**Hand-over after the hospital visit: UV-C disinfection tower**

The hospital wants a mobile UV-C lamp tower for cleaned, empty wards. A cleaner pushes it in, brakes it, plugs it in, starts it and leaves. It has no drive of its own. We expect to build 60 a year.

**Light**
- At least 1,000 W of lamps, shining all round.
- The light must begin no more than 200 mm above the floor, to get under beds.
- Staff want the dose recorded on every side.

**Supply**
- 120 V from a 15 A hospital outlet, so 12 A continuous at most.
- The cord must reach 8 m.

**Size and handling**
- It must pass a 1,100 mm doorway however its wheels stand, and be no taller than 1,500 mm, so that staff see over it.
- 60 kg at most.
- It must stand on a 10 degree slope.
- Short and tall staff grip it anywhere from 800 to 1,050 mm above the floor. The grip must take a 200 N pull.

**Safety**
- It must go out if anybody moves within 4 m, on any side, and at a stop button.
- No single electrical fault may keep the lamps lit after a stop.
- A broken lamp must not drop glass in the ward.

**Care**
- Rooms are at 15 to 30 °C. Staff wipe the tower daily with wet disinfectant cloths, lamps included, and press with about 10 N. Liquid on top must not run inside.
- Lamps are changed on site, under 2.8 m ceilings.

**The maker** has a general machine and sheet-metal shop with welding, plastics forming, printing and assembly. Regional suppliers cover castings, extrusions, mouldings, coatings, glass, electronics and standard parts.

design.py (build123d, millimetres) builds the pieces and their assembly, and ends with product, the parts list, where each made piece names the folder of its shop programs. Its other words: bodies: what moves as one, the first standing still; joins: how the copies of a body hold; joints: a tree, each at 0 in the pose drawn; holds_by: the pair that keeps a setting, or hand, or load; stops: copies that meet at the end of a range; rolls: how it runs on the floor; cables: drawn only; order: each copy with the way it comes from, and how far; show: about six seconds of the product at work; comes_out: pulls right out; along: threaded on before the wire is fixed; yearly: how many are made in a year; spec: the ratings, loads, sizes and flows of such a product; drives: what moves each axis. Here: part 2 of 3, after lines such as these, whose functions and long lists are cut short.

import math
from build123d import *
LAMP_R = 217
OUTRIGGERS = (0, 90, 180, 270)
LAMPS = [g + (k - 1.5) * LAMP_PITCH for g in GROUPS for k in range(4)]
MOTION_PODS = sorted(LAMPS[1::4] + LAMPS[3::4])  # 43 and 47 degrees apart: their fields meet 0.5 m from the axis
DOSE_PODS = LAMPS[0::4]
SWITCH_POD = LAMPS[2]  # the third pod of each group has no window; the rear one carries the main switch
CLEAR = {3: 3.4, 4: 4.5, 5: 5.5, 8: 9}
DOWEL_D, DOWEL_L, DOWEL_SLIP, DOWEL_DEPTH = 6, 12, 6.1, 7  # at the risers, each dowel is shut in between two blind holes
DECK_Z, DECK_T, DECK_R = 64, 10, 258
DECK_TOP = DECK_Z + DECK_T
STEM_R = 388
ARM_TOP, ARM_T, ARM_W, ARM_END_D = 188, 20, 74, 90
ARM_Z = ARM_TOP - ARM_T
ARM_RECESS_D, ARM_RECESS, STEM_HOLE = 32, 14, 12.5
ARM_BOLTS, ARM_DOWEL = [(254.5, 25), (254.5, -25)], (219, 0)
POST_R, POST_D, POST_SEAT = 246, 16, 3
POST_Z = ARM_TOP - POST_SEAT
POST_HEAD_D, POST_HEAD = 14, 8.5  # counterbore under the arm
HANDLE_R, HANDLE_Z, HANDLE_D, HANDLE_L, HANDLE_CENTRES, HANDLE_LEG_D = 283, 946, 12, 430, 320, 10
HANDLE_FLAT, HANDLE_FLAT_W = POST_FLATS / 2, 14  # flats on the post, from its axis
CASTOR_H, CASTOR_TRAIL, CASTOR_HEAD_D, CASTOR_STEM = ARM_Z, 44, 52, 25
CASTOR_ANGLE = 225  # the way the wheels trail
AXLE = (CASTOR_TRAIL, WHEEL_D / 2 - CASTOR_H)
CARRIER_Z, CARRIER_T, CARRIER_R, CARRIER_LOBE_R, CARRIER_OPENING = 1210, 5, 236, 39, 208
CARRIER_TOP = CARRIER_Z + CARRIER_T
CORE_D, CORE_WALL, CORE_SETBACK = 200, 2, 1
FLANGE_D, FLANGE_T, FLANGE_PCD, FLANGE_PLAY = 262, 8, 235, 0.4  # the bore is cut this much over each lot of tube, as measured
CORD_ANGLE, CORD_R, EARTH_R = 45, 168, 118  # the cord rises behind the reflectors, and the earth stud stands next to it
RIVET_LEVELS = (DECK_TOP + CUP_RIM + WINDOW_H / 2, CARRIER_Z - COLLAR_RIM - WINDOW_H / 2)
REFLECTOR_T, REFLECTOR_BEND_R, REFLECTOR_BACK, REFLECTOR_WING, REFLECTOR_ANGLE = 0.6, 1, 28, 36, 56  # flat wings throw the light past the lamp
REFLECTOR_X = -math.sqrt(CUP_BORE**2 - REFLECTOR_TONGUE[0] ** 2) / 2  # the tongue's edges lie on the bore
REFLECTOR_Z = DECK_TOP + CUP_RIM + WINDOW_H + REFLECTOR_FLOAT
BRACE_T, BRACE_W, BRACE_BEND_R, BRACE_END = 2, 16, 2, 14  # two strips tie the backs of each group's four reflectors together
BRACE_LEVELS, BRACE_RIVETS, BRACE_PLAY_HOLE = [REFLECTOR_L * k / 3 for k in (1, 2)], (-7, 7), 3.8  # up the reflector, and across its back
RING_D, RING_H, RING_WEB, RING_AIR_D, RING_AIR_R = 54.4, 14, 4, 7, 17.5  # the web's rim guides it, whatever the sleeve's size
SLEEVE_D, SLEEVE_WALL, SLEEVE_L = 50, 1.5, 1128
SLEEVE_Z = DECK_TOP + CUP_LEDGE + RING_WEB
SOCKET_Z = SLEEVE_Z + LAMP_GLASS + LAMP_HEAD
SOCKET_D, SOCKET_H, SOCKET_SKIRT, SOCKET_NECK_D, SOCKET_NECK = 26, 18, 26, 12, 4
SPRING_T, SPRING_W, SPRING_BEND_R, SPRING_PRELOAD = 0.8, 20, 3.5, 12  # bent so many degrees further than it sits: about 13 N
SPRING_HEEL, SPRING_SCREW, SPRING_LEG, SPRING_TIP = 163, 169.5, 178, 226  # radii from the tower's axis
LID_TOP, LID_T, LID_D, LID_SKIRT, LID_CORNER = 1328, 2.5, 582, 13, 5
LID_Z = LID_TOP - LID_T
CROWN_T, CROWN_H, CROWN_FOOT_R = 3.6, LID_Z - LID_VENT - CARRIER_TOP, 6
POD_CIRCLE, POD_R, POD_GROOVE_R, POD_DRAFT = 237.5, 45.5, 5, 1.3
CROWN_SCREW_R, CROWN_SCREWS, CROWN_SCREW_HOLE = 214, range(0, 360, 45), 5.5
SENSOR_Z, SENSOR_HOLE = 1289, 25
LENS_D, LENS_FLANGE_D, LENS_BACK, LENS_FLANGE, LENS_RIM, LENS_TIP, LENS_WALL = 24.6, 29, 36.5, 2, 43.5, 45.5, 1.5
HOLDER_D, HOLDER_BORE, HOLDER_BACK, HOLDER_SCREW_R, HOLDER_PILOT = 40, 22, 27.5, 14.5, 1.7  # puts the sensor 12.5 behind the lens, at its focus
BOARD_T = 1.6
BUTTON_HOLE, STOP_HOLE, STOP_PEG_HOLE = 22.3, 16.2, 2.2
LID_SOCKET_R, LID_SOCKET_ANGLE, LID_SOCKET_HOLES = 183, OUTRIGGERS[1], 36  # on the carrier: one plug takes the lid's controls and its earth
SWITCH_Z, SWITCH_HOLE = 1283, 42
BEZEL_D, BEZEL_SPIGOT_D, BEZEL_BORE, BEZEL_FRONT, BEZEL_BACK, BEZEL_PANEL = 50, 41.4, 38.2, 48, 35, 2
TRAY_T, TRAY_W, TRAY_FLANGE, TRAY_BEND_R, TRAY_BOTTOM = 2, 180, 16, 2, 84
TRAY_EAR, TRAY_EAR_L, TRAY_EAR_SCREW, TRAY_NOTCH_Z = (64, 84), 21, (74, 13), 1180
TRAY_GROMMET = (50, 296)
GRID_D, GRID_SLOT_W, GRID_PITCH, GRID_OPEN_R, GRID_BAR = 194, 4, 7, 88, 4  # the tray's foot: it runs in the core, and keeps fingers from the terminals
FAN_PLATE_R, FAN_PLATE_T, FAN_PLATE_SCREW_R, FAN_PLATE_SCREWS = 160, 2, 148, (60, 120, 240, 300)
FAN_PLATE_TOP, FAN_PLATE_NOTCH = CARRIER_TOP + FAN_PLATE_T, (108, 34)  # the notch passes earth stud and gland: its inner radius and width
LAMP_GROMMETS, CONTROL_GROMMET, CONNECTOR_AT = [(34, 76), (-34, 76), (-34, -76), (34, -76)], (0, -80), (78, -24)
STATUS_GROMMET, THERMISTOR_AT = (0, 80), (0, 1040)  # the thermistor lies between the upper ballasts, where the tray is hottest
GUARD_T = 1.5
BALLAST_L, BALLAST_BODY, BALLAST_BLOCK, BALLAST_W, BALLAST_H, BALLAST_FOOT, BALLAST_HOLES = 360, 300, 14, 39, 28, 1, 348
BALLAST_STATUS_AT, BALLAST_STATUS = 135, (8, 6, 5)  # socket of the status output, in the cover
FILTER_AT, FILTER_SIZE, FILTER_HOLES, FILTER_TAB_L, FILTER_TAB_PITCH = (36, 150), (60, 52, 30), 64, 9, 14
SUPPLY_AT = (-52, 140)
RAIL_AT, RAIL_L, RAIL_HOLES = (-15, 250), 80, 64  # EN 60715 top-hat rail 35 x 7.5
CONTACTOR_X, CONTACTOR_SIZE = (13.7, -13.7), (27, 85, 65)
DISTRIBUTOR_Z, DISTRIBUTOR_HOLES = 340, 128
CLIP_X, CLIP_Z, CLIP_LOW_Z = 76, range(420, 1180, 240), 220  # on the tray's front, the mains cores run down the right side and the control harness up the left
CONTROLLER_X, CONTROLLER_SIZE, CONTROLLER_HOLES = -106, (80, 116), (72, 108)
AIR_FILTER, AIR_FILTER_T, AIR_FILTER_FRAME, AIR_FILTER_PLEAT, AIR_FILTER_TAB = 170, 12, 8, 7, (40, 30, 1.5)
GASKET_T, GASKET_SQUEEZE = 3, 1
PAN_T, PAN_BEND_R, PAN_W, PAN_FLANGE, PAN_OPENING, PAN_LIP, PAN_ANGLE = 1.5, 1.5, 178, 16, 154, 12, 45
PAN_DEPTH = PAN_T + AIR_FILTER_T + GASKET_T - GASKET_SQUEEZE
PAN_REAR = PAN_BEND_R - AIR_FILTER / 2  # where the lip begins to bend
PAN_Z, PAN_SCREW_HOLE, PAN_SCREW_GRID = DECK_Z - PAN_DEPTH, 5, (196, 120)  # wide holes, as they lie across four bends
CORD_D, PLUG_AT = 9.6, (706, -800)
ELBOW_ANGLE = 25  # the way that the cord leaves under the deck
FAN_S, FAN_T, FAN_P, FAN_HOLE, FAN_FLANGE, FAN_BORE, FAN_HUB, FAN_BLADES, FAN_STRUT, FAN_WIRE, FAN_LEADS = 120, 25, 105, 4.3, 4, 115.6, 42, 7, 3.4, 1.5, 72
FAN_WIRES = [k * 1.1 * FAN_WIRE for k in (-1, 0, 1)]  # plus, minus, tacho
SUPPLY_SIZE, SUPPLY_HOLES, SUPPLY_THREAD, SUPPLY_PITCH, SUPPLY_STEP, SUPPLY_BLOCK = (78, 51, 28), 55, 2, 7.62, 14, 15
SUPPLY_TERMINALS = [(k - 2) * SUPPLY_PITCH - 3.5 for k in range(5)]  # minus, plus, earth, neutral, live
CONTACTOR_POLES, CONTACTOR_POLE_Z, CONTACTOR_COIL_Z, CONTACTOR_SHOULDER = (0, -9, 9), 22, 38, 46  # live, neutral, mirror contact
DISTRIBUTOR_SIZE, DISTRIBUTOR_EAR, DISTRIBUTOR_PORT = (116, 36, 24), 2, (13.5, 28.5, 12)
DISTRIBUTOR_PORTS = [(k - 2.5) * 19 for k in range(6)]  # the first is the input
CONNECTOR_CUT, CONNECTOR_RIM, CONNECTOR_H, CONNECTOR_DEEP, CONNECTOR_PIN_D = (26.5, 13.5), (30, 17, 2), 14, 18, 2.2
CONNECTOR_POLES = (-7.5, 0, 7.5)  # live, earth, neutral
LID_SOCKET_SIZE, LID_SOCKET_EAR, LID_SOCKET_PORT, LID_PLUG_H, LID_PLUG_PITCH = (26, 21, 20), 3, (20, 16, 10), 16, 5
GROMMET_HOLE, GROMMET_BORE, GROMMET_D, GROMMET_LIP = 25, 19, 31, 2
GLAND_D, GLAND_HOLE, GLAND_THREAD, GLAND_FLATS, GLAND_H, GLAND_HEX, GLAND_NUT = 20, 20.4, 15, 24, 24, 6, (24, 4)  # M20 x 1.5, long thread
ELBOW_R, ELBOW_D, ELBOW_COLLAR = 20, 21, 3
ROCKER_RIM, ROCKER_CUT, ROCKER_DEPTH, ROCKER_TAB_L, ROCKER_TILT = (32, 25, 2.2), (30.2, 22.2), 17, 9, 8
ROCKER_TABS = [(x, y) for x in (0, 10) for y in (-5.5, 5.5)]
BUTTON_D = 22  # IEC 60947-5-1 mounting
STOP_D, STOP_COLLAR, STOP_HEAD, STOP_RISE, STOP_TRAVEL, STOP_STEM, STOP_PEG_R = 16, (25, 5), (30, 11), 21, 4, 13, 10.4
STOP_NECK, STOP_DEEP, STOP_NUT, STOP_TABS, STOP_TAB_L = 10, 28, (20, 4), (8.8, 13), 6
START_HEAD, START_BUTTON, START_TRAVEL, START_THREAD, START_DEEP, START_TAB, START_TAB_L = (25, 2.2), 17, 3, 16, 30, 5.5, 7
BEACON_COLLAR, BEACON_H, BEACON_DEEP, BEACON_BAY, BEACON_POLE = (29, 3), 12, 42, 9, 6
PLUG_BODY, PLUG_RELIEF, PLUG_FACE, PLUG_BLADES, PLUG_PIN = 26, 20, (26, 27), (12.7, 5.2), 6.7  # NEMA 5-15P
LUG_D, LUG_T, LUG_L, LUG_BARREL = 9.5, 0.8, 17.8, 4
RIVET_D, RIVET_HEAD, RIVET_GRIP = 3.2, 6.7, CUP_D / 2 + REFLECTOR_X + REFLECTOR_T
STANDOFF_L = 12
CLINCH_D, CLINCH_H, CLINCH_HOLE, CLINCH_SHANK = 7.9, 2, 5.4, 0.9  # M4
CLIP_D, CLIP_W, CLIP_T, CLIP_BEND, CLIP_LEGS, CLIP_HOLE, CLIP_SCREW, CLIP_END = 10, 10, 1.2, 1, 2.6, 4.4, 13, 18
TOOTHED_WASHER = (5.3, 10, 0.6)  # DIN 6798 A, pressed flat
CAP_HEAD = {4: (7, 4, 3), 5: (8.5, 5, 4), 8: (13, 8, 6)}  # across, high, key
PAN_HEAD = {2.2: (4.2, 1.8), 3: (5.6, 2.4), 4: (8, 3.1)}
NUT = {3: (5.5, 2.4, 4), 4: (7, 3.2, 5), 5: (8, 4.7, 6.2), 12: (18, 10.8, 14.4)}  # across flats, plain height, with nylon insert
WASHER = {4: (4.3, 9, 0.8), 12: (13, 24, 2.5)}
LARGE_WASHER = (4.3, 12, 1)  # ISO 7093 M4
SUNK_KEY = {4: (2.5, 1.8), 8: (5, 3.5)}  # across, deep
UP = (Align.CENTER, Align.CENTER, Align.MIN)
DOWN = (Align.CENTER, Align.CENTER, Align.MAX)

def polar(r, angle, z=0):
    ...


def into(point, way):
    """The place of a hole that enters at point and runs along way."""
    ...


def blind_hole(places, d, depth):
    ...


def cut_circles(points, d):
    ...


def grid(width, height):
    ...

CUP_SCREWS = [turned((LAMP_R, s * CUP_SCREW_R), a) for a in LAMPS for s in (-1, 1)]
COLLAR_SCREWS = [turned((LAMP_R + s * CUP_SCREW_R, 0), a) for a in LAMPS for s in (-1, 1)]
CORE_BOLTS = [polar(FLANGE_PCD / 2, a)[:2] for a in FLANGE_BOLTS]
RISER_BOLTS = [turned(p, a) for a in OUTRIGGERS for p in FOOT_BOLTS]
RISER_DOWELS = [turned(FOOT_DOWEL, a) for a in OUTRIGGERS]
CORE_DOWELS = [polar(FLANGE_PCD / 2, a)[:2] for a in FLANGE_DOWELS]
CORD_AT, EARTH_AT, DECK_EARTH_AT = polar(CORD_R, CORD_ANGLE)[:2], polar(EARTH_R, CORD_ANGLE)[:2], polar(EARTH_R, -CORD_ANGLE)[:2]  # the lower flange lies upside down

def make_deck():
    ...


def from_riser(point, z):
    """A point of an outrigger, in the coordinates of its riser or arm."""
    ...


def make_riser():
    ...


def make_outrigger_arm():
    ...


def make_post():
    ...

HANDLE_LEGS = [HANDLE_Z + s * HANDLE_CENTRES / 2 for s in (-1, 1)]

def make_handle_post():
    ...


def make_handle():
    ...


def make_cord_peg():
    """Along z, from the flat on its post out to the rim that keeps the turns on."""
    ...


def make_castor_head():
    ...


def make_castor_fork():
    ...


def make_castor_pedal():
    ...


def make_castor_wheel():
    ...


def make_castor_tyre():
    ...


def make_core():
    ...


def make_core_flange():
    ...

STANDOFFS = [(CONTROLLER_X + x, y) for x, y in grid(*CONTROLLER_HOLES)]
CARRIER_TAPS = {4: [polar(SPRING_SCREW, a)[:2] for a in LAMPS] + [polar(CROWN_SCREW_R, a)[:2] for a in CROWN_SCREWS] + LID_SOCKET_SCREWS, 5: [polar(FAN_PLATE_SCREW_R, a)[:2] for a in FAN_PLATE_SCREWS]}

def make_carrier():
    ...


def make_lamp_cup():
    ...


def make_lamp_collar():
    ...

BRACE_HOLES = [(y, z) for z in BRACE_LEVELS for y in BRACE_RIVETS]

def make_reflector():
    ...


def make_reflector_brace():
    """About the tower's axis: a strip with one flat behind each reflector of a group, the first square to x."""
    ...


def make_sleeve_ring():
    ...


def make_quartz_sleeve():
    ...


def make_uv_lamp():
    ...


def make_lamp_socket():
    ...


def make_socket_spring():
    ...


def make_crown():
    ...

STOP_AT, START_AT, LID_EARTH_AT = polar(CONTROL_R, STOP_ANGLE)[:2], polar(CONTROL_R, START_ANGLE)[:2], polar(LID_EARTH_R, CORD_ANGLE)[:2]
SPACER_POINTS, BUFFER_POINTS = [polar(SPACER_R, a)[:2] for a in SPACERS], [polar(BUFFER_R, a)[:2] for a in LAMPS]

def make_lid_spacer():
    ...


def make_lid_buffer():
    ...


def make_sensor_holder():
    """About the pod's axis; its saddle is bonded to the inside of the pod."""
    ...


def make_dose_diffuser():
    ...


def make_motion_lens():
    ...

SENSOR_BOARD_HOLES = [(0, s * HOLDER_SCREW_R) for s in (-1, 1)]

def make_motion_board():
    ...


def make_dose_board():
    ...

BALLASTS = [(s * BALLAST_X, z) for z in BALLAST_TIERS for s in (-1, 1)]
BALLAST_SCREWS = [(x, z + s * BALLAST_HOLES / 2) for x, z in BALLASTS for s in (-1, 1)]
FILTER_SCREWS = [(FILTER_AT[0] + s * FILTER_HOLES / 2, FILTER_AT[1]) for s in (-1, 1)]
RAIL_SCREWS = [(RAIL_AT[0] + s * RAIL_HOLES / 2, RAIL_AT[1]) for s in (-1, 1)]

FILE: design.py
SUPPLY_SCREWS = [(SUPPLY_AT[0], SUPPLY_AT[1] + s * SUPPLY_HOLES / 2) for s in (-1, 1)]
DISTRIBUTOR_SCREWS = [(s * DISTRIBUTOR_HOLES / 2, DISTRIBUTOR_Z) for s in (-1, 1)]
CLIPS = [(-CLIP_X, z) for z in CLIP_Z] + [(CLIP_X, z) for z in (CLIP_LOW_Z, *CLIP_Z)]
CLIP_SCREWS = [(x - math.copysign(CLIP_SCREW, x), z) for x, z in CLIPS]
EAR_SCREWS = [(s * TRAY_EAR_SCREW[0], TRAY_EAR_SCREW[1]) for s in (-1, 1)]
TRAY_FLANGE_SPAN = (TRAY_BOTTOM + 12, TRAY_NOTCH_Z)


def tray_web():
    """The flat middle of the tray, between its bends: x across, y its height above the floor."""
    side, top = TRAY_W / 2 - TRAY_T - TRAY_BEND_R, CARRIER_TOP - TRAY_T - TRAY_BEND_R
    (e0, e1), (low, high), bottom = TRAY_EAR, TRAY_FLANGE_SPAN, TRAY_BOTTOM + TRAY_T + TRAY_BEND_R
    right = [(e0, low), (e0, bottom), (e1, bottom), (e1, low), (side, low), (side, high), (e1, high), (e1, top), (e0, top), (e0, TRAY_NOTCH_Z)]
    with BuildSketch() as web:
        Polygon(*right, *[(-x, z) for x, z in right[::-1]], align=None)
        cut_circles(BALLAST_SCREWS + FILTER_SCREWS + RAIL_SCREWS + DISTRIBUTOR_SCREWS + CLIP_SCREWS + [THERMISTOR_AT], CLEAR[4])
        cut_circles(SUPPLY_SCREWS, CLEAR[3])
        cut_circles([TRAY_GROMMET], GROMMET_HOLE)
    return web.sketch


def bent_leg(length, t, r):
    """Section of a right-angle bend and its leg: it starts on x = 0, between y = 0 and t, and turns up to y = length."""
    with BuildSketch() as leg:
        with Locations((0, r + t)):
            Circle(r + t)
            Circle(r, mode=Mode.SUBTRACT)
            Rectangle(r + t, r + t, align=(Align.MIN, Align.MAX), mode=Mode.INTERSECT)
        with Locations((r, r + t)):
            Rectangle(t, length - r - t, align=(Align.MIN, Align.MIN))
    return leg.sketch


def add_leg(start, outward, upward, span, length, t, r):
    """A flange that starts at start, on the sheet's outer face, and is span wide about it."""
    plane = Plane(start, x_dir=outward, z_dir=Vector(outward).cross(Vector(upward)))
    extrude(plane * bent_leg(length, t, r), amount=span / 2, both=True)


def make_ballast_tray():
    t, r, (low, high) = TRAY_T, TRAY_BEND_R, TRAY_FLANGE_SPAN
    with BuildPart() as tray:
        extrude(Plane.XZ * tray_web(), amount=t / 2, both=True)
        for s in (-1, 1):
            add_leg((s * (TRAY_W / 2 - t - r), t / 2, (low + high) / 2), (s, 0, 0), (0, -1, 0), high - low, TRAY_FLANGE, t, r)
            for z, outward in ((CARRIER_TOP - t - r, 1), (TRAY_BOTTOM + t + r, -1)):
                add_leg((s * sum(TRAY_EAR) / 2, -t / 2, z), (0, 0, outward), (0, 1, 0), TRAY_EAR[1] - TRAY_EAR[0], TRAY_EAR_L, t, r)
        blind_hole([(*p, z) for p in EAR_SCREWS for z in (CARRIER_TOP, TRAY_BOTTOM + t)], CLEAR[4], t)
    return tray.part


def grid_outline():
    """Slots run to each side of a middle bar, and end short where the tray's ears stand."""
    rows = int((GRID_OPEN_R - 4 * GRID_SLOT_W) // GRID_PITCH)
    with BuildSketch() as outline:
        Circle(GRID_D / 2)
        cut_circles(EAR_SCREWS, CLEAR[4])
        for y in (k * GRID_PITCH for k in range(-rows, rows + 1)):
            end = math.sqrt(GRID_OPEN_R**2 - y**2)
            if abs(y - TRAY_EAR_SCREW[1]) < TRAY_EAR_L / 2:
                end = TRAY_EAR[0]
            with Locations((0, y)), GridLocations(end + GRID_BAR / 2, 0, 2, 1):
                SlotOverall(end - GRID_BAR / 2, GRID_SLOT_W, mode=Mode.SUBTRACT)
    return outline.sketch


def make_foot_grid():
    with BuildPart() as foot:
        extrude(grid_outline(), amount=TRAY_T)
    return foot.part


FAN_SCREWS, PLATE_GROMMETS = grid(FAN_P, FAN_P), LAMP_GROMMETS + [CONTROL_GROMMET, STATUS_GROMMET]


def fan_plate_outline():
    with BuildSketch() as outline:
        Circle(FAN_PLATE_R)
        Circle(FAN_BORE / 2, mode=Mode.SUBTRACT)
        cut_circles(EAR_SCREWS, CLEAR[4])
        cut_circles(PLATE_GROMMETS, GROMMET_HOLE)
        cut_circles(CORE_BOLTS, 18)  # clears the heads of the carrier's bolts
        cut_circles(CARRIER_TAPS[5], CLEAR[5])
        cut_circles(STANDOFFS, CLEAR[3])
        with Locations(CONNECTOR_AT):
            Rectangle(*CONNECTOR_CUT, rotation=90, mode=Mode.SUBTRACT)
        with Locations(Rot(0, 0, CORD_ANGLE) * Pos(FAN_PLATE_NOTCH[0], 0)):
            RectangleRounded(FAN_PLATE_R, FAN_PLATE_NOTCH[1], 6, align=(Align.MIN, Align.CENTER), mode=Mode.SUBTRACT)
    return outline.sketch


def make_fan_plate():
    with BuildPart() as plate:
        extrude(fan_plate_outline(), amount=FAN_PLATE_T)
        with Locations(*FAN_SCREWS):  # clinch nuts keep the screws as studs, so that the fan lifts off upward
            Hole(CLINCH_HOLE / 2)
    return plate.part


def make_fan_guard():
    with BuildPart() as guard:
        with BuildSketch():
            for r in range(58, 10, -7):
                Circle(r + 0.8)
                Circle(r - 0.8, mode=Mode.SUBTRACT)
            for a in (45, 135):
                Rectangle(FAN_P * math.sqrt(2), 2.4, rotation=a)
            with Locations(*FAN_SCREWS):
                Circle(5)
                Circle(CLEAR[4] / 2, mode=Mode.SUBTRACT)
        extrude(amount=GUARD_T)
    return guard.part


def make_ballast():
    """Along y; the mains enters the block at -y, the lamp leads leave the one at +y."""
    with BuildPart() as ballast:
        Box(BALLAST_W, BALLAST_BODY, BALLAST_H, align=UP)
        chamfer(ballast.edges().filter_by(Axis.Y).group_by(Axis.Z)[-1], 2)
        Box(BALLAST_W, BALLAST_L, BALLAST_FOOT, align=UP)
        Box(BALLAST_W - 5, BALLAST_BODY + 2 * BALLAST_BLOCK, 20, align=UP)  # push-in terminals
        with Locations((0, BALLAST_STATUS_AT, BALLAST_H)):
            Box(*BALLAST_STATUS, align=UP)
        with Locations((0, -BALLAST_HOLES / 2), (0, BALLAST_HOLES / 2)):
            Hole(CLEAR[4] / 2)
    return ballast.part


def make_mains_filter():
    long, wide, high = FILTER_SIZE
    with BuildPart() as can:
        Box(wide, long, high, align=UP)
        fillet(can.edges().filter_by(Axis.Z), 3)
        with BuildSketch():
            SlotCenterToCenter(FILTER_HOLES, 12)
            cut_circles([(-FILTER_HOLES / 2, 0), (FILTER_HOLES / 2, 0)], CLEAR[4])
        extrude(amount=BALLAST_FOOT)
    return can.part


def make_filter_terminals():
    """The insulator in one end of the filter's can, with the tabs for live, earth and neutral."""
    with BuildPart() as terminals:
        with BuildSketch():
            SlotCenterToCenter(2 * FILTER_TAB_PITCH, 11)
        extrude(amount=1.5)
        with GridLocations(FILTER_TAB_PITCH, 0, 3, 1):
            Box(6.3, 0.8, FILTER_TAB_L, align=UP)
    return terminals.part


def make_din_rail():
    with BuildPart() as rail:
        with BuildSketch(Plane.YZ):
            half = [(13.5, 0), (13.5, 6.5), (17.5, 6.5), (17.5, 7.5), (12.5, 7.5), (12.5, 1)]
            Polygon(*half, *[(-y, z) for y, z in half[::-1]], align=None)
        extrude(amount=RAIL_L / 2, both=True)
        with Locations((-RAIL_HOLES / 2, 0), (RAIL_HOLES / 2, 0)):
            Hole(CLEAR[4] / 2)
    return rail.part


def make_contactor():
    """A modular contactor with its mirror contact; z = 0 is the back of the rail that it clips on."""
    wide, tall, deep = CONTACTOR_SIZE
    with BuildPart() as contactor:
        with BuildSketch(Plane.YZ):
            half = [(17.6, 7.5), (17.6, 6.4), (17, 6.4), (17.6, 3), (tall / 2, 3), (tall / 2, CONTACTOR_SHOULDER), (22.5, CONTACTOR_SHOULDER), (22.5, deep)]
            Polygon(*half, *[(-y, z) for y, z in half[::-1]], align=None)
        extrude(amount=wide / 2, both=True)
        blind_hole([(x, y, CONTACTOR_SHOULDER) for x in CONTACTOR_POLES for y in (-34, 34)], 5.5, 4)  # terminal screws
    return contactor.part


def pan_floor():
    """The flat between the pan's bends. The filter comes in at +y."""
    bend = PAN_T + PAN_BEND_R
    with BuildSketch() as floor:
        with Locations((0, PAN_REAR)):
            Rectangle(PAN_W - 2 * bend, AIR_FILTER / 2 + bend - PAN_REAR, align=(Align.CENTER, Align.MIN))
        Circle(PAN_OPENING / 2, mode=Mode.SUBTRACT)
    return floor.sketch


def make_bottom_pan():
    t, r = PAN_T, PAN_BEND_R
    bend = t + r
    with BuildPart() as pan:
        extrude(pan_floor(), amount=t)
        add_leg((0, PAN_REAR, 0), (0, -1, 0), (0, 0, 1), PAN_W - 4 * bend, PAN_LIP, t, r)
        for s in (-1, 1):
            add_leg((s * (PAN_W / 2 - bend), bend, 0), (s, 0, 0), (0, 0, 1), AIR_FILTER, PAN_DEPTH - bend, t, r)
            add_leg((s * (PAN_W / 2 - t), bend, PAN_DEPTH - bend), (0, 0, 1), (s, 0, 0), AIR_FILTER, PAN_FLANGE + t, t, r)
        blind_hole([(*p, PAN_DEPTH) for p in grid(*PAN_SCREW_GRID)], PAN_SCREW_HOLE, t)
    return pan.part


def make_air_filter():
    """Its pleats are drawn as slats, and the steel mesh on both faces is left out"""
    inside, (tab_w, tab_l, tab_t) = AIR_FILTER - 2 * AIR_FILTER_FRAME, AIR_FILTER_TAB
    with BuildPart() as cassette:
        with BuildSketch():
            Rectangle(AIR_FILTER, AIR_FILTER)
            with GridLocations(AIR_FILTER_PLEAT, 0, inside // AIR_FILTER_PLEAT, 1):
                Rectangle(AIR_FILTER_PLEAT - 1, inside, mode=Mode.SUBTRACT)
        extrude(amount=AIR_FILTER_T)
        chamfer(cassette.faces().sort_by(Axis.Y)[0].edges().sort_by(Axis.Z)[0], PAN_BEND_R)
        with BuildSketch(Plane.XY.offset(tab_t)):
            with Locations((0, (AIR_FILTER + tab_l - AIR_FILTER_FRAME) / 2)):
                RectangleRounded(tab_w, tab_l + AIR_FILTER_FRAME, AIR_FILTER_FRAME / 2)
        extrude(amount=tab_t)
    return cassette.part


def make_filter_gasket():
    with BuildPart() as gasket:
        Box(AIR_FILTER, AIR_FILTER, GASKET_T, align=UP)
        Box(AIR_FILTER - 2 * AIR_FILTER_FRAME, AIR_FILTER - 2 * AIR_FILTER_FRAME, GASKET_T, align=UP, mode=Mode.SUBTRACT)
    return gasket.part


# ---------------------------------------------------------------- standard fasteners


def hexagon(flats, z, height, mode=Mode.ADD):
    with BuildSketch() as section:
        RegularPolygon(flats / 2, 6, major_radius=False)
    extrude(Plane.XY.offset(z) * section.sketch, amount=height, mode=mode)


def make_cap_screw(d, length):
    across, high, key = CAP_HEAD[d]
    with BuildPart() as screw:
        Cylinder(across / 2, high, align=UP)
        chamfer(screw.edges().group_by(Axis.Z)[-1], high / 10)
        Cylinder(d / 2, length, align=DOWN)
        hexagon(key, high, -0.55 * high, Mode.SUBTRACT)
    return screw.part


def make_countersunk_screw(d, length):
    head, (key, deep) = 2.24 * d, SUNK_KEY[d]
    with BuildPart() as screw:
        with BuildSketch(Plane.XZ):
            Polygon((0, 0), (0, -length), (d / 2, -length), (d / 2, (d - head) / 2), (head / 2, 0), align=None)
        revolve(axis=Axis.Z)
        hexagon(key, 0, -deep, Mode.SUBTRACT)
    return screw.part


def make_pan_screw(d, length):
    across, high = PAN_HEAD[d]
    with BuildPart() as screw:
        Cylinder(across / 2, high, align=UP)
        fillet(screw.edges().group_by(Axis.Z)[-1], high / 2)
        Cylinder(d / 2, length, align=DOWN)
        with Locations((0, 0, high), Location((0, 0, high), (0, 0, 90))):
            Box(d, 0.2 * d, high, mode=Mode.SUBTRACT)
    return screw.part


def make_nut(d, locking=True):
    flats, plain, whole = NUT[d]
    with BuildPart() as nut:
        hexagon(flats, 0, plain)
        if locking:
            Cylinder(0.46 * flats, whole, align=UP)
        Hole(d / 2)
    return nut.part


def make_clinch_nut():
    with BuildPart() as nut:
        Cylinder(CLINCH_D / 2, CLINCH_H, align=UP)
        Cylinder(CLINCH_HOLE / 2, CLINCH_SHANK, align=DOWN)
        Hole(4 / 2)
    return nut.part


def make_washer(bore, outside, thick):
    with BuildPart() as washer:
        Cylinder(outside / 2, thick, align=UP)
        Hole(bore / 2)
    return washer.part


def make_toothed_washer():
    bore, outside, thick = TOOTHED_WASHER
    with BuildPart() as washer:
        Cylinder(outside / 2, thick, align=UP)
        Hole(bore / 2)
        with PolarLocations(outside / 2, 11):
            Box(2, 0.4, 2 * thick, mode=Mode.SUBTRACT)
    return washer.part


def make_dowel():
    with BuildPart() as dowel:
        Cylinder(DOWEL_D / 2, DOWEL_L, align=UP)
        chamfer(dowel.edges().filter_by(GeomType.CIRCLE), 0.6)
    return dowel.part


def make_blind_rivet(grip):
    r, back = RIVET_D / 2, -grip
    with BuildPart() as rivet:  # as set
        with BuildSketch(Plane.XZ):
            Polygon((0, 0.4), (1, 0.4), (1, 1.3), (2.2, 1.05), (RIVET_HEAD / 2, 0.45), (RIVET_HEAD / 2, 0), (r, 0), (r, back), (r + 0.5, back - 0.2), (r + 0.7, back - 1.3), (r, back - RIVET_D), (0, back - RIVET_D - 1), align=None)
        revolve(axis=Axis.Z)
    return rivet.part


def make_standoff():
    with BuildPart() as standoff:
        hexagon(NUT[3][0], 0, STANDOFF_L)
        Hole(1.5)
    return standoff.part


# ---------------------------------------------------------------- bought electrical parts


def make_fan_frame():
    """The rotor turns anticlockwise about z, and the air leaves through the struts, toward -z."""
    with BuildPart() as frame:
        with BuildSketch(Plane.XY, Plane.XY.offset(FAN_T - FAN_FLANGE)):
            RectangleRounded(FAN_S, FAN_S, 6)
        extrude(amount=FAN_FLANGE)
        Cylinder(FAN_S / 2 - 0.2, FAN_T, align=UP)
        Hole(FAN_BORE / 2)
        Cylinder(FAN_HUB / 2, FAN_STRUT, align=UP)
        Box(FAN_BORE + 1, 4.4, FAN_STRUT, align=UP)
        Box(4.4, FAN_BORE + 1, FAN_STRUT, align=UP)
        with Locations(*FAN_SCREWS):
            Hole(FAN_HOLE / 2)
        with Locations(*[into((x, -FAN_BORE / 2 - 1, FAN_WIRE), (0, -1, 0)) for x in FAN_WIRES]):
            Cylinder(FAN_WIRE / 2, FAN_LEADS - FAN_BORE / 2 - 1, align=DOWN)
    return frame.part


def make_fan_rotor():
    low, high, tip = FAN_STRUT + 0.4, FAN_T - 0.5, FAN_BORE / 2 - 1.5
    with BuildPart() as blade:
        for r, lean in ((FAN_HUB / 2 - 0.6, 48), (tip + 2, 28)):
            c, s, _ = polar(1, lean)
            half = 0.45 * (high - low) / s
            with BuildSketch(Plane((r, 0, (low + high) / 2), (0, c, s), (1, 0, 0))):
                with BuildLine():
                    ThreePointArc((-half, 0), (0, half * 0.14 + 1.3), (half, 0))
                    ThreePointArc((half, 0), (0, half * 0.14), (-half, 0))
                make_face()
        loft()
        with Locations((0, 0, low)):
            Cylinder(tip, high - low, align=UP, mode=Mode.INTERSECT)
    with BuildPart() as rotor:
        with Locations((0, 0, low)):
            Cylinder(FAN_HUB / 2, high - low, align=UP)
        fillet(rotor.edges().group_by(Axis.Z)[-1], 1.5)
        with PolarLocations(0, FAN_BLADES):
            add(blade.part)
    return rotor.part


def make_power_supply():
    long, wide, high = SUPPLY_SIZE
    block = (long - SUPPLY_STEP) / 2
    with BuildPart() as supply:
        with Locations((-SUPPLY_STEP / 2, 0)):
            Box(long - SUPPLY_STEP, wide, high, align=UP)
            with Locations((0, 0, high)), GridLocations(8, 8, 6, 4):
                Cylinder(2.5, 2, mode=Mode.SUBTRACT)  # vents
        Box(long, wide, 1.5, align=UP)
        with Locations((block - 1, SUPPLY_TERMINALS[2])):
            Box(SUPPLY_STEP - 2, 5 * SUPPLY_PITCH + 1.5, SUPPLY_BLOCK, align=UP)
            with GridLocations(0, SUPPLY_PITCH, 1, 6):
                Box(SUPPLY_STEP - 2, 1.5, high - 5, align=UP)  # barriers
        with Locations(*[(block, y, SUPPLY_BLOCK) for y in SUPPLY_TERMINALS]):
            Cylinder(2.7, 2.5, align=UP)
        blind_hole([into((s * SUPPLY_HOLES / 2, 0, 0), (0, 0, 1)) for s in (-1, 1)], 3, SUPPLY_THREAD + 1)
    return supply.part


def make_distributor():
    """Six keyed three-pole ports face away from the tray."""
    wide, tall, deep = DISTRIBUTOR_PORT
    with BuildPart() as block:
        Box(*DISTRIBUTOR_SIZE, align=UP)
        fillet(block.edges().filter_by(Axis.Z), 2)
        with BuildSketch():
            SlotCenterToCenter(DISTRIBUTOR_HOLES, 10)
            cut_circles([(s * DISTRIBUTOR_HOLES / 2, 0) for s in (-1, 1)], CLEAR[4])
        extrude(amount=DISTRIBUTOR_EAR)
        with BuildSketch(Plane.XY.offset(DISTRIBUTOR_SIZE[2])):
            with Locations(*[(x, 0) for x in DISTRIBUTOR_PORTS]):
                add(keyed_port(tall, wide).rotate(Axis.Z, 90))
        extrude(amount=-deep, mode=Mode.SUBTRACT)
    return block.part


def keyed_port(long, wide):
    with BuildSketch() as port:
        Rectangle(long, wide)
        chamfer(port.vertices().group_by(Axis.X)[-1], wide / 4)
    return port.sketch


def add_snap_wedges(long, panel, wide):
    """They spring out behind a panel that lies under z = 0, at both ends of its cut-out."""
    end = long / 2
    with BuildSketch() as wedges:
        Polygon((end - 0.2, -panel), (end + 0.1, -panel), (end + 0.6, -panel - 1.5), (end - 0.2, -11), align=None)
        mirror(about=Plane.YZ)
    extrude(Plane.XZ * wedges.sketch, amount=wide / 2, both=True)


def make_unit_connector():
    long, wide = CONNECTOR_CUT
    with BuildPart() as connector:
        Box(*CONNECTOR_RIM, align=UP)
        with Locations((0, 0, -CONNECTOR_DEEP)):
            Box(long - 0.3, wide - 0.3, CONNECTOR_DEEP + CONNECTOR_H, align=UP)
        add_snap_wedges(long, FAN_PLATE_T, wide / 2)
        extrude(Plane.XY.offset(CONNECTOR_H) * keyed_port(long - 3, wide - 3), amount=-CONNECTOR_H, mode=Mode.SUBTRACT)
        blind_hole([(x, 0, 0) for x in CONNECTOR_POLES], CONNECTOR_PIN_D, CONNECTOR_DEEP)
    return connector.part


def make_connector_pin():
    with BuildPart() as pin:
        with Locations((0, 0, -CONNECTOR_DEEP)):
            Cylinder(CONNECTOR_PIN_D / 2, CONNECTOR_DEEP + CONNECTOR_H / 2, align=UP)
    return pin.part


def make_lid_connector():
    """Its wires enter at -y, and the plug comes from above."""
    long, wide, deep = LID_SOCKET_PORT
    with BuildPart() as connector:
        Box(*LID_SOCKET_SIZE, align=UP)
        fillet(connector.edges().filter_by(Axis.Z), 2)
        with BuildSketch():
            SlotCenterToCenter(LID_SOCKET_HOLES, 10)
            cut_circles([(s * LID_SOCKET_HOLES / 2, 0) for s in (-1, 1)], CLEAR[4])
        extrude(amount=LID_SOCKET_EAR)
        extrude(Plane.XY.offset(LID_SOCKET_SIZE[2]) * keyed_port(long, wide), amount=-deep, mode=Mode.SUBTRACT)
    return connector.part


def make_lid_plug():
    """Its shoulder lies on z = 0. The barbs of its two latches are left out"""
    long, wide, deep = LID_SOCKET_PORT
    with BuildPart() as plug:
        Box(long + 2, wide + 2, LID_PLUG_H, align=UP)
        extrude(keyed_port(long - 0.3, wide - 0.3), amount=0.5 - deep)
        chamfer(plug.edges().group_by(Axis.Z)[0], 0.5)
        with BuildSketch(Plane.XZ):
            root, arm = long / 2, LID_SOCKET_SIZE[0] / 2 + 0.2
            Polygon((root, 2), (arm, 2), (arm, -6), (arm + 1.5, -6), (arm + 1.5, LID_PLUG_H), (arm, LID_PLUG_H), (arm, 4), (root, 4), align=None)
            mirror(about=Plane.YZ)
        extrude(amount=wide / 4, both=True)
    return plug.part

def make_thermistor():
    """The bead is potted in the barrel, and the leads leave it along y."""
    with BuildPart() as lug:
        with BuildSketch():
            Circle(LUG_D / 2)
            Rectangle(LUG_BARREL, LUG_L / 2, align=(Align.CENTER, Align.MIN))
            Circle(CLEAR[4] / 2, mode=Mode.SUBTRACT)
        extrude(amount=BALLAST_FOOT)
        with Locations((0, LUG_L, 0)):
            Box(LUG_BARREL, 10.5, LUG_BARREL, align=(Align.CENTER, Align.MAX, Align.MIN))
        fillet(lug.edges().filter_by(Axis.Y).group_by(Axis.Z)[-1], 1.5)
    return lug.part


def make_grommet():
    with BuildPart() as grommet:  # in a sheet that lies under z = 0
        with Locations((0, 0, GROMMET_LIP / 2), (0, 0, -FAN_PLATE_T - GROMMET_LIP / 2)):
            Cylinder(GROMMET_D / 2, GROMMET_LIP)
        fillet(grommet.edges().filter_by(GeomType.CIRCLE), 0.8)
        Cylinder(GROMMET_HOLE / 2, FAN_PLATE_T, align=DOWN)
        Hole(GROMMET_BORE / 2)
    return grommet.part


def make_harness_clip():
    """A P-clip, screwed shut; the harness runs along y."""
    r, b = (CLIP_D + CLIP_T) / 2, CLIP_BEND + CLIP_T / 2  # to the middle of the band: the loop, the upper leg's bend
    loop, leg = r + CLIP_T / 2, CLIP_LEGS - CLIP_T / 2
    fall = math.degrees(math.asin((loop - leg - b) / (r + b)))
    knee = polar(r + b, fall)[0]
    with BuildPart() as clip:
        with BuildLine(Plane.XZ) as path:
            Line((CLIP_END, CLIP_T / 2), (0, CLIP_T / 2))
            CenterArc((0, loop), r, -90, -270 - fall)
            CenterArc((knee, leg + b), b, 180 - fall, 90 + fall)
            Line((knee, leg), (CLIP_END, leg))
        with BuildSketch(Plane((CLIP_END, 0, CLIP_T / 2), (0, 1, 0), (-1, 0, 0))):
            Rectangle(CLIP_W, CLIP_T)
        sweep(path=path.line)
        with Locations((CLIP_SCREW, 0)):
            Hole(CLIP_HOLE / 2)
        fillet(clip.edges().filter_by(Axis.Z).group_by(Axis.X)[-1], 0.4 * CLIP_W)
    return clip.part


def gland_head():
    """Hexagon and dome nut, along z."""
    with BuildPart() as head:
        Cylinder(GLAND_FLATS / 2 - 0.5, GLAND_H, align=UP)
        fillet(head.edges().group_by(Axis.Z)[-1], 5)
        hexagon(GLAND_FLATS, 0, GLAND_HEX)
        hexagon(GLAND_FLATS, GLAND_HEX + 1, 10)
        Hole(CORD_D / 2 + 0.2)
    return head.part


def make_cord_gland():
    with BuildPart() as gland:
        add(gland_head())
        Cylinder(GLAND_D / 2, GLAND_THREAD, align=DOWN)
        Hole(CORD_D / 2 + 0.2)
    return gland.part


def make_elbow_gland():
    """Its thread points up through the deck, and the cord leaves along x."""
    with BuildPart() as elbow:
        Cylinder(GLAND_D / 2, GLAND_THREAD, align=UP)
        hexagon(GLAND_FLATS, 0, -ELBOW_COLLAR)
        with Locations(into((ELBOW_R, 0, -ELBOW_R), (-1, 0, 0))):
            add(gland_head())
        for d, mode in ((ELBOW_D, Mode.ADD), (CORD_D + 0.4, Mode.SUBTRACT)):
            with BuildSketch():
                Circle(d / 2)
            revolve(axis=Axis((ELBOW_R, 0, 0), (0, -1, 0)), revolution_arc=90, mode=mode)
        Cylinder(CORD_D / 2 + 0.2, GLAND_THREAD, align=UP, mode=Mode.SUBTRACT)
    return elbow.part


def make_panel_nut(bore, flats, height):
    with BuildPart() as nut:
        hexagon(flats, 0, height)
        Hole(bore / 2)
    return nut.part


def make_switch_housing():
    long, wide = ROCKER_CUT
    with BuildPart() as housing:
        Box(*ROCKER_RIM, align=UP)
        chamfer(housing.faces().sort_by(Axis.Z)[-1].edges(), 0.5)
        Box(long - 0.3, wide - 0.3, ROCKER_DEPTH, align=DOWN)
        add_snap_wedges(long, BEZEL_PANEL, 10)
        with Locations((0, 0, -5.7)):
            Box(long - 2.3, wide - 1.7, long, align=UP, mode=Mode.SUBTRACT)
        with Locations(Location((0, 0, ROCKER_RIM[2] / 2), (90, 0, 0))):
            Cylinder(0.65, wide - 0.8, mode=Mode.SUBTRACT)
        with Locations(*[(x, y, -ROCKER_DEPTH) for x, y in ROCKER_TABS]):
            Box(0.8, 6.3, ROCKER_TAB_L, align=DOWN)
    return housing.part


def make_switch_rocker():
    r = ROCKER_CUT[0] / 2 - 1.3
    top = 1.4 + r * math.tan(math.radians(ROCKER_TILT))
    with BuildPart() as rocker:  # about its pivot
        with BuildSketch(Plane.XZ):
            Circle(r)
            Polygon((0, 1.4), (r, top), (r, -2), (-r, -2), (-r, top), align=None, mode=Mode.INTERSECT)
        extrude(amount=ROCKER_CUT[1] / 2 - 1, both=True)
        Cylinder(0.6, ROCKER_CUT[1] - 0.9, rotation=(90, 0, 0))
    return rocker.part


def make_stop_body():
    across, high = STOP_COLLAR
    with BuildPart() as body:
        Cylinder(across / 2, high, align=UP)
        fillet(body.edges().group_by(Axis.Z)[-1], 1.2)
        Cylinder(STOP_D / 2, STOP_NECK, align=DOWN)
        with Locations((STOP_PEG_R, 0)):  # keeps it from turning as the head is twisted free
            Cylinder(STOP_PEG_HOLE / 2 - 0.2, LID_T - 0.5, align=DOWN)
        blind_hole([(0, 0, high)], STOP_STEM + 0.3, STOP_TRAVEL + 1)
    return body.part


def make_stop_head():
    across, high = STOP_HEAD
    with BuildPart() as head:
        with Locations((0, 0, STOP_RISE)):
            Cylinder(across / 2, high, align=DOWN)
        fillet(head.edges().group_by(Axis.Z)[-1], high / 2)
        with Locations((0, 0, STOP_COLLAR[1] - 1)):
            Cylinder(STOP_STEM / 2, high, align=UP)
    return head.part


def make_stop_contacts():
    with BuildPart() as contacts:
        with Locations((0, 0, -STOP_NECK)):
            Box(STOP_NUT[0], STOP_NUT[0], STOP_DEEP - STOP_NECK, align=DOWN)
        fillet(contacts.edges().filter_by(Axis.Z), 2)
        with Locations(*[(x, y, -STOP_DEEP) for x, y in grid(*STOP_TABS)]):
            Box(2.8, 0.5, STOP_TAB_L, align=DOWN)
    return contacts.part


def make_start_body():
    across, high = START_HEAD
    with BuildPart() as body:
        Cylinder(across / 2, high, align=UP)
        chamfer(body.edges().group_by(Axis.Z)[-1], 0.8)
        Cylinder(BUTTON_D / 2, START_THREAD, align=DOWN)
        Cylinder(BUTTON_D / 2 - 1, START_DEEP, align=DOWN)
        with Locations(*[(s * START_TAB, 0, -START_DEEP) for s in (-1, 1)]):
            Box(0.5, 2.8, START_TAB_L, align=DOWN)
        blind_hole([(0, 0, high)], START_BUTTON + 0.2, high + START_TRAVEL)
    return body.part


def make_start_button():
    with BuildPart() as button:
        Cylinder(START_BUTTON / 2, START_HEAD[1] + 0.3, align=UP)
        fillet(button.edges().group_by(Axis.Z)[-1], 0.25)
    return button.part


def make_beacon():
    across, high = BEACON_COLLAR
    with BuildPart() as beacon:
        Cylinder(across / 2 - 1, BEACON_H, align=UP)
        fillet(beacon.edges().group_by(Axis.Z)[-1], 3.6)
        Cylinder(across / 2, high, align=UP)
        Cylinder(BUTTON_D / 2, BEACON_DEEP, align=DOWN)
        with Locations(*[(s * (BUTTON_D / 2 + 1), 0, -BEACON_DEEP) for s in (-1, 1)]):
            Box(BUTTON_D, 13.6, BEACON_BAY, align=UP, mode=Mode.SUBTRACT)
        with Locations(*[(s * BEACON_POLE, 0, BEACON_BAY - BEACON_DEEP) for s in (-1, 1)]):
            Cylinder(3.25, 4, align=DOWN)  # terminal screws
    return beacon.part


def make_plug_body():
    with BuildPart() as body:
        with BuildSketch(Plane.XY, Plane.XY.offset(5)):
            RectangleRounded(*PLUG_FACE, 8)
        with BuildSketch(Plane.XY.offset(PLUG_BODY)):
            RectangleRounded(CORD_D + 7, CORD_D + 5, 6)
        loft(ruled=True)
        Cylinder(CORD_D / 2 + 1, PLUG_BODY + PLUG_RELIEF, align=UP)
        for k in range(5):
            with Locations((0, 0, PLUG_BODY + (k + 1) * PLUG_RELIEF / 5)):
                Cylinder(CORD_D / 2 + 2.3 - 0.25 * k, 2.4, align=DOWN)  # ribs of the bend relief
    return body.part


def make_plug_contacts():
    with BuildPart() as contacts:
        with Locations(*[(s * PLUG_BLADES[0] / 2, PLUG_BLADES[1]) for s in (-1, 1)]):
            Box(1.52, 6.35, 17.5, align=DOWN)
        with Locations((0, -PLUG_PIN)):
            Cylinder(4.75 / 2, 20.6, align=DOWN)
        fillet(contacts.edges().group_by(Axis.Z)[0], 1.9)
    return contacts.part


def make_ring_terminal():
    with BuildPart() as lug:
        with BuildSketch():
            Circle(LUG_D / 2)
            Rectangle(LUG_L / 2, LUG_BARREL - 0.6, align=(Align.MIN, Align.CENTER))
            Circle(2.65, mode=Mode.SUBTRACT)
        extrude(amount=LUG_T)
        with Locations(into((LUG_L, 0, LUG_BARREL / 2), (-1, 0, 0))):
            Cylinder(LUG_BARREL / 2 + 0.45, 10.5, align=DOWN)
    return lug.part


# ---------------------------------------------------------------- places

FLIP = Rot(180, 0, 0)
AT_LAMPS = [Rot(0, 0, a) * Pos(LAMP_R, 0) for a in LAMPS]
AT_POSTS = [Rot(0, 0, a) * Pos(POST_R, 0) for a in OUTRIGGERS]
AT_CASTORS = [Pos(polar(STEM_R, a, CASTOR_H)) * Rot(0, 0, CASTOR_ANGLE) for a in OUTRIGGERS]
AT_AXLES = [p * Pos(AXLE[0], 0, AXLE[1]) for p in AT_CASTORS]
PODS = MOTION_PODS + DOSE_PODS
AT_PODS = [Rot(0, 0, a) * Pos(POD_CIRCLE, 0, SENSOR_Z) for a in PODS]
AT_LENSES = [p * Location(Plane.YZ.offset(LENS_BACK)) for p in AT_PODS]
AT_SENSORS = [p * Location(Plane.YZ.offset(HOLDER_BACK - BOARD_T)) for p in AT_PODS]
AT_FAN = Pos(0, 0, FAN_PLATE_TOP + FAN_T) * FLIP
AT_CONTROLLER = Pos(CONTROLLER_X, 0, FAN_PLATE_TOP + STANDOFF_L) * Rot(0, 0, 180)
AT_CONNECTOR = Pos(*CONNECTOR_AT, FAN_PLATE_TOP) * Rot(0, 0, 90)
AT_STOP, AT_START, AT_BEACON = (Pos(x, y, LID_TOP) for x, y in (STOP_AT, START_AT, (0, 0)))
UNDER_LID = Pos(0, 0, -LID_T) * FLIP
AT_PAN = Pos(0, 0, PAN_Z) * Rot(0, 0, PAN_ANGLE)
AT_ELBOW, AT_GLAND = Pos(*CORD_AT, DECK_Z) * Rot(0, 0, ELBOW_ANGLE), Pos(*CORD_AT, CARRIER_Z) * FLIP
AT_BEZEL = Rot(0, 0, SWITCH_POD) * Pos(POD_CIRCLE, 0, SWITCH_Z)
AT_SWITCH = AT_BEZEL * Location(Plane((BEZEL_FRONT, 0, 0), (0, 0, -1), (1, 0, 0)))
AT_ROCKER = AT_SWITCH * Pos(0, 0, ROCKER_RIM[2] / 2)
AT_EARTH, UNDER_EARTH = Pos(*EARTH_AT, CARRIER_TOP) * Rot(0, 0, CORD_ANGLE), Pos(*EARTH_AT, CARRIER_Z - FLANGE_T) * FLIP
AT_DECK_EARTH, UNDER_DECK_EARTH = Pos(*DECK_EARTH_AT, DECK_TOP + FLANGE_T), Pos(*DECK_EARTH_AT, DECK_Z) * FLIP
AT_LID_EARTH = Pos(*LID_EARTH_AT, LID_Z) * FLIP
ON_WASHER, ON_NUT = Pos(0, 0, TOOTHED_WASHER[2]), Pos(0, 0, TOOTHED_WASHER[2] + NUT[5][1])
ON_CORD_LUG = AT_EARTH * ON_NUT * Pos(0, 0, LUG_T)  # the cord's earth goes on first, under a toothed washer and a nut of its own
AT_LUGS = [AT_EARTH * ON_NUT, *[ON_CORD_LUG * ON_NUT * Location((0, 0, k * LUG_T), (0, 0, a)) for k, a in enumerate((-45, 25))]]  # cord, power unit, lid's connector
AT_LUGS.append(AT_LID_EARTH * ON_NUT * Rot(0, 0, 180))
AT_LID_SOCKET = Pos(polar(LID_SOCKET_R, LID_SOCKET_ANGLE, CARRIER_TOP)) * Rot(0, 0, LID_SOCKET_ANGLE - 90)
AT_LID_PLUG = AT_LID_SOCKET * Pos(0, 0, LID_SOCKET_SIZE[2])
AT_PLUG = Location(Plane((*PLUG_AT, PLUG_FACE[1] / 2), (-1, 0, 0), (0, 1, 0)))
SOCKET_TOP = SOCKET_Z + SOCKET_H + SOCKET_NECK
FRONT, BACK = -1, 1  # the faces of the tray


def on_tray(point, side, lift=0):
    """A place on a face of the tray: y up, z out of the face."""
    return Location(Plane((point[0], side * (TRAY_T / 2 + lift), point[1]), (-side, 0, 0), (0, side, 0)))


def above(points, z):
    return [Pos(p[0], p[1], z) for p in points]


def below(points, z):
    return [p * FLIP for p in above(points, z)]


def spot(place, *point):
    """A point of a placed piece, in the product's frame."""
    return [round(v, 2) for v in (place * Pos(*point)).position]


def way(place, *direction):
    return [round(v, 4) for v in (place * Pos(*direction)).position - place.position]


AT_FILTER, AT_SUPPLY = on_tray(FILTER_AT, FRONT), on_tray(SUPPLY_AT, FRONT) * Rot(0, 0, 90)
AT_FILTER_ENDS = [AT_FILTER * Location(Plane((0, s * FILTER_SIZE[0] / 2, FILTER_SIZE[2] / 2), (1, 0, 0), (0, s, 0))) for s in (-1, 1)]
AT_CONTACTORS = [on_tray((RAIL_AT[0] + x, RAIL_AT[1]), FRONT) for x in CONTACTOR_X]
AT_DISTRIBUTORS = {side: on_tray((0, DISTRIBUTOR_Z), side) for side in (FRONT, BACK)}
AT_CLIPS = [on_tray(p, FRONT) * Rot(0, 0, 180 * (p[0] > 0)) for p in CLIPS]
AT_THERMISTOR = on_tray(THERMISTOR_AT, FRONT)
TRAY_BOLTS = BALLAST_SCREWS + FILTER_SCREWS + RAIL_SCREWS + [THERMISTOR_AT]
CROWN_POINTS = [polar(CROWN_SCREW_R, a) for a in CROWN_SCREWS]

if __name__ == "__main__":
    dowel, riser, arm, post, flange = make_dowel(), make_riser(), make_outrigger_arm(), make_post(), make_core_flange()
    handle_post, cord_peg = make_handle_post(), make_cord_peg()
    head, fork, pedal, wheel, tyre = make_castor_head(), make_castor_fork(), make_castor_pedal(), make_castor_wheel(), make_castor_tyre()
    cup, collar, reflector, rivet, ring = make_lamp_cup(), make_lamp_collar(), make_reflector(), make_blind_rivet(RIVET_GRIP), make_sleeve_ring()
    brace, brace_rivet = make_reflector_brace(), make_blind_rivet(REFLECTOR_T + BRACE_T)
    sleeve, lamp, socket, spring, spacer = make_quartz_sleeve(), make_uv_lamp(), make_lamp_socket(), make_socket_spring(), make_lid_spacer()
    holder, lens, diffuser, motion_board, dose_board = make_sensor_holder(), make_motion_lens(), make_dose_diffuser(), make_motion_board(), make_dose_board()
    ballast, contactor, distributor, grommet, standoff, lug = make_ballast(), make_contactor(), make_distributor(), make_grommet(), make_standoff(), make_ring_terminal()
    m4x6, m4x8, m4x10, m4x12 = (make_cap_screw(4, n) for n in (6, 8, 10, 12))
    m5x8, m5x12, m5x16, m5x25, m5x30, m5x35 = (make_cap_screw(5, n) for n in (8, 12, 16, 25, 30, 35))
    m8x16, m8x25 = (make_cap_screw(8, n) for n in (16, 25))
    sunk_m4x16, sunk_m8x20, sunk_m8x25, sunk_m8x35 = (make_countersunk_screw(d, n) for d, n in ((4, 16), (8, 20), (8, 25), (8, 35)))
    st2x6, m3x4, m3x6, m4x40 = (make_pan_screw(d, n) for d, n in ((2.2, 6.5), (3, 4), (3, 6), (4, 40)))
    nut_m4, nut_m12, washer_m4, washer_m12 = make_nut(4), make_nut(12), make_washer(*WASHER[4]), make_washer(*WASHER[12])
    plain_nut_m5, nut_m5, toothed_washer = make_nut(5, locking=False), make_nut(5), make_toothed_washer()
    terminals, guard, clip, clinch_nut = make_filter_terminals(), make_fan_guard(), make_harness_clip(), make_clinch_nut()
    large_washer, gland_nut, buffer, pin = make_washer(*LARGE_WASHER), make_panel_nut(GLAND_D, *GLAND_NUT), make_lid_buffer(), make_connector_pin()
    assembly = Compound(children=[
        Pos(0, 0, DECK_Z) * make_deck(),  # Deck-1
        *[p * dowel for p in above(RISER_DOWELS, DECK_TOP - DOWEL_L / 2)],  # Deck dowel
        *[p * Pos(0, 0, DECK_TOP) * riser for p in AT_POSTS],  # Riser
        *[p * sunk_m8x25 for p in below(RISER_BOLTS, DECK_Z)],  # Riser screw
        *[p * Pos(from_riser(ARM_DOWEL, ARM_Z - DOWEL_L / 2)) * dowel for p in AT_POSTS],  # Riser dowel
        *[p * Pos(0, 0, ARM_Z) * arm for p in AT_POSTS],  # Outrigger arm
        *[p * Pos(from_riser(b, ARM_TOP)) * sunk_m8x35 for p in AT_POSTS for b in ARM_BOLTS],  # Arm screw
        *[p * Pos(0, 0, POST_Z) * handle_post for p in AT_POSTS[:2]],  # Handle post
        *[p * Pos(0, 0, POST_Z) * post for p in AT_POSTS[2:]],  # Post
        *[p * Pos(0, 0, ARM_Z + POST_HEAD) * FLIP * m8x25 for p in AT_POSTS],  # Post screw
        Pos(POST_R + HANDLE_FLAT, 0, HANDLE_Z) * make_handle(),  # Handle-1
        *[AT_POSTS[1] * into((HANDLE_FLAT, 0, z), (-1, 0, 0)) * cord_peg for z in HANDLE_LEGS],  # Cord peg
        *[p * into((-HANDLE_FLAT, 0, z), (1, 0, 0)) * m5x25 for p in AT_POSTS[:2] for z in HANDLE_LEGS],  # Handle screw
        *[p * head for p in AT_CASTORS],  # Castor head
        *[p * fork for p in AT_CASTORS],  # Castor fork
        *[p * pedal for p in AT_CASTORS],  # Castor pedal
        *[p * wheel for p in AT_AXLES],  # Castor wheel
        *[p * tyre for p in AT_AXLES],  # Castor tyre
        *[p * Pos(0, 0, ARM_T - ARM_RECESS) * washer_m12 for p in AT_CASTORS],  # Castor washer
        *[p * Pos(0, 0, ARM_T - ARM_RECESS + WASHER[12][2]) * nut_m12 for p in AT_CASTORS],  # Castor nut
        Pos(0, 0, DECK_TOP + CORE_SETBACK) * make_core(),  # Core-1
        *[p * flange for p in (Pos(0, 0, DECK_TOP + FLANGE_T) * FLIP, Pos(0, 0, CARRIER_Z - FLANGE_T))],  # Core flange
        *[p * dowel for p in above(CORE_DOWELS, CARRIER_Z - FLANGE_T)],  # Core dowel
        *[p * sunk_m8x20 for p in below(CORE_BOLTS, DECK_Z)],  # Core screw
        *[p * Pos(0, 0, DECK_TOP) * cup for p in AT_LAMPS],  # Lamp cup
        *[p * sunk_m4x16 for p in below(CUP_SCREWS, DECK_Z)],  # Cup screw
        *[p * Pos(0, 0, REFLECTOR_Z) * reflector for p in AT_LAMPS],  # Reflector
        *[p * into((REFLECTOR_X + REFLECTOR_T, 0, z), (-1, 0, 0)) * rivet for p in AT_LAMPS for z in RIVET_LEVELS],  # Reflector rivet
        *[Pos(0, 0, REFLECTOR_Z + z) * Rot(0, 0, a) * brace for a in LAMPS[::4] for z in BRACE_LEVELS],  # Reflector brace
        *[p * into((REFLECTOR_X + REFLECTOR_T, y, REFLECTOR_Z + z), (-1, 0, 0)) * brace_rivet for p in AT_LAMPS for y, z in BRACE_HOLES],  # Brace rivet
        Pos(0, 0, CARRIER_Z) * make_carrier(),  # Carrier-1
        *[p * m8x16 for p in above(CORE_BOLTS, CARRIER_TOP)],  # Carrier screw
        *[p * Pos(0, 0, CARRIER_Z) * FLIP * collar for p in AT_LAMPS],  # Lamp collar
        *[p * m4x12 for p in above(COLLAR_SCREWS, CARRIER_TOP)],  # Collar screw
        *[p * spacer for p in above(SPACER_POINTS, CARRIER_TOP)],  # Lid spacer
        *[p * m5x12 for p in below(SPACER_POINTS, CARRIER_Z)],  # Spacer screw
        Pos(0, 0, CARRIER_TOP) * make_crown(),  # Crown-1
        *[p * large_washer for p in above(CROWN_POINTS, CARRIER_TOP + CROWN_T)],  # Crown washer
        *[p * m4x10 for p in above(CROWN_POINTS, CARRIER_TOP + CROWN_T + LARGE_WASHER[2])],  # Crown screw
        *[p * lens for p in AT_LENSES[: len(MOTION_PODS)]],  # Motion lens
        *[p * diffuser for p in AT_LENSES[len(MOTION_PODS) :]],  # Dose diffuser
        *[p * holder for p in AT_PODS],  # Sensor holder
        *[p * motion_board for p in AT_SENSORS[: len(MOTION_PODS)]],  # Motion board
        *[p * dose_board for p in AT_SENSORS[len(MOTION_PODS) :]],  # Dose board
        *[p * Pos(*h) * FLIP * st2x6 for p in AT_SENSORS for h in SENSOR_BOARD_HOLES],  # Sensor screw
        *[p * Pos(0, 0, SLEEVE_Z - RING_WEB) * ring for p in AT_LAMPS],  # Lower sleeve ring
        *[p * Pos(0, 0, SLEEVE_Z) * sleeve for p in AT_LAMPS],  # Quartz sleeve
        *[p * Pos(0, 0, SLEEVE_Z) * lamp for p in AT_LAMPS],  # UV lamp
        *[p * Pos(0, 0, SLEEVE_Z + SLEEVE_L + RING_WEB) * FLIP * ring for p in AT_LAMPS],  # Upper sleeve ring
        *[p * Pos(0, 0, SOCKET_Z) * socket for p in AT_LAMPS],  # Lamp socket
        *[p * Pos(SPRING_SCREW - LAMP_R, 0, CARRIER_TOP) * spring for p in AT_LAMPS],  # Socket spring
        *[p * Pos(SPRING_SCREW - LAMP_R, 0, CARRIER_TOP + SPRING_T) * m4x8 for p in AT_LAMPS],  # Spring screw
        Pos(0, 0, 0) * make_ballast_tray(),  # Ballast tray-1
        Pos(0, 0, TRAY_BOTTOM - TRAY_T) * make_foot_grid(),  # Foot grid-1
        *[on_tray(p, side) * ballast for side in (FRONT, BACK) for p in BALLASTS],  # Ballast
        AT_FILTER * make_mains_filter(),  # Mains filter-1
        *[p * terminals for p in AT_FILTER_ENDS],  # Filter terminals
        on_tray(RAIL_AT, FRONT) * make_din_rail(),  # DIN rail-1
        AT_THERMISTOR * make_thermistor(),  # Thermistor-1
        *[on_tray(p, FRONT, BALLAST_FOOT) * m4x10 for p in TRAY_BOLTS],  # Tray screw
        *[on_tray(p, BACK, BALLAST_FOOT * (p in BALLAST_SCREWS)) * nut_m4 for p in TRAY_BOLTS],  # Tray nut
        *[p * contactor for p in AT_CONTACTORS],  # Contactor
        AT_SUPPLY * make_power_supply(),  # Power supply-1
        *[on_tray(p, BACK) * m3x4 for p in SUPPLY_SCREWS],  # Supply screw
        *[p * distributor for p in AT_DISTRIBUTORS.values()],  # Distributor
        *[on_tray(p, FRONT, DISTRIBUTOR_EAR) * m4x12 for p in DISTRIBUTOR_SCREWS],  # Distributor screw
        *[on_tray(p, BACK, DISTRIBUTOR_EAR) * nut_m4 for p in DISTRIBUTOR_SCREWS],  # Distributor nut
        *[p * clip for p in AT_CLIPS],  # Harness clip
        *[on_tray(p, FRONT, CLIP_LEGS) * washer_m4 for p in CLIP_SCREWS],  # Clip washer
        *[on_tray(p, FRONT, CLIP_LEGS + WASHER[4][2]) * m4x12 for p in CLIP_SCREWS],  # Clip screw
        *[on_tray(p, BACK) * nut_m4 for p in CLIP_SCREWS],  # Clip nut
        *[p * grommet for p in [on_tray(TRAY_GROMMET, FRONT), *above(PLATE_GROMMETS, FAN_PLATE_TOP)]],  # Grommet
        Pos(0, 0, CARRIER_TOP) * make_fan_plate(),  # Fan plate-1
        *[p * clinch_nut for p in below(FAN_SCREWS, CARRIER_TOP)],  # Fan clinch nut
        *[p * m4x10 for p in above(EAR_SCREWS, FAN_PLATE_TOP) + below(EAR_SCREWS, TRAY_BOTTOM - TRAY_T)],  # Ear screw
        *[p * nut_m4 for p in below(EAR_SCREWS, CARRIER_TOP - TRAY_T) + above(EAR_SCREWS, TRAY_BOTTOM + TRAY_T)],  # Ear nut
        AT_CONNECTOR * make_unit_connector(),  # Unit connector-1
        *[AT_CONNECTOR * Pos(x, 0) * pin for x in CONNECTOR_POLES],  # Connector pin
        *[p * m5x8 for p in above(CARRIER_TAPS[5], FAN_PLATE_TOP)],  # Fan plate screw
        AT_FAN * make_fan_frame(),  # Fan frame-1
        AT_FAN * make_fan_rotor(),  # Fan rotor-1
        *[Pos(0, 0, z) * guard for z in (FAN_PLATE_TOP + FAN_T, CARRIER_TOP - CLINCH_H - GUARD_T)],  # Fan guard
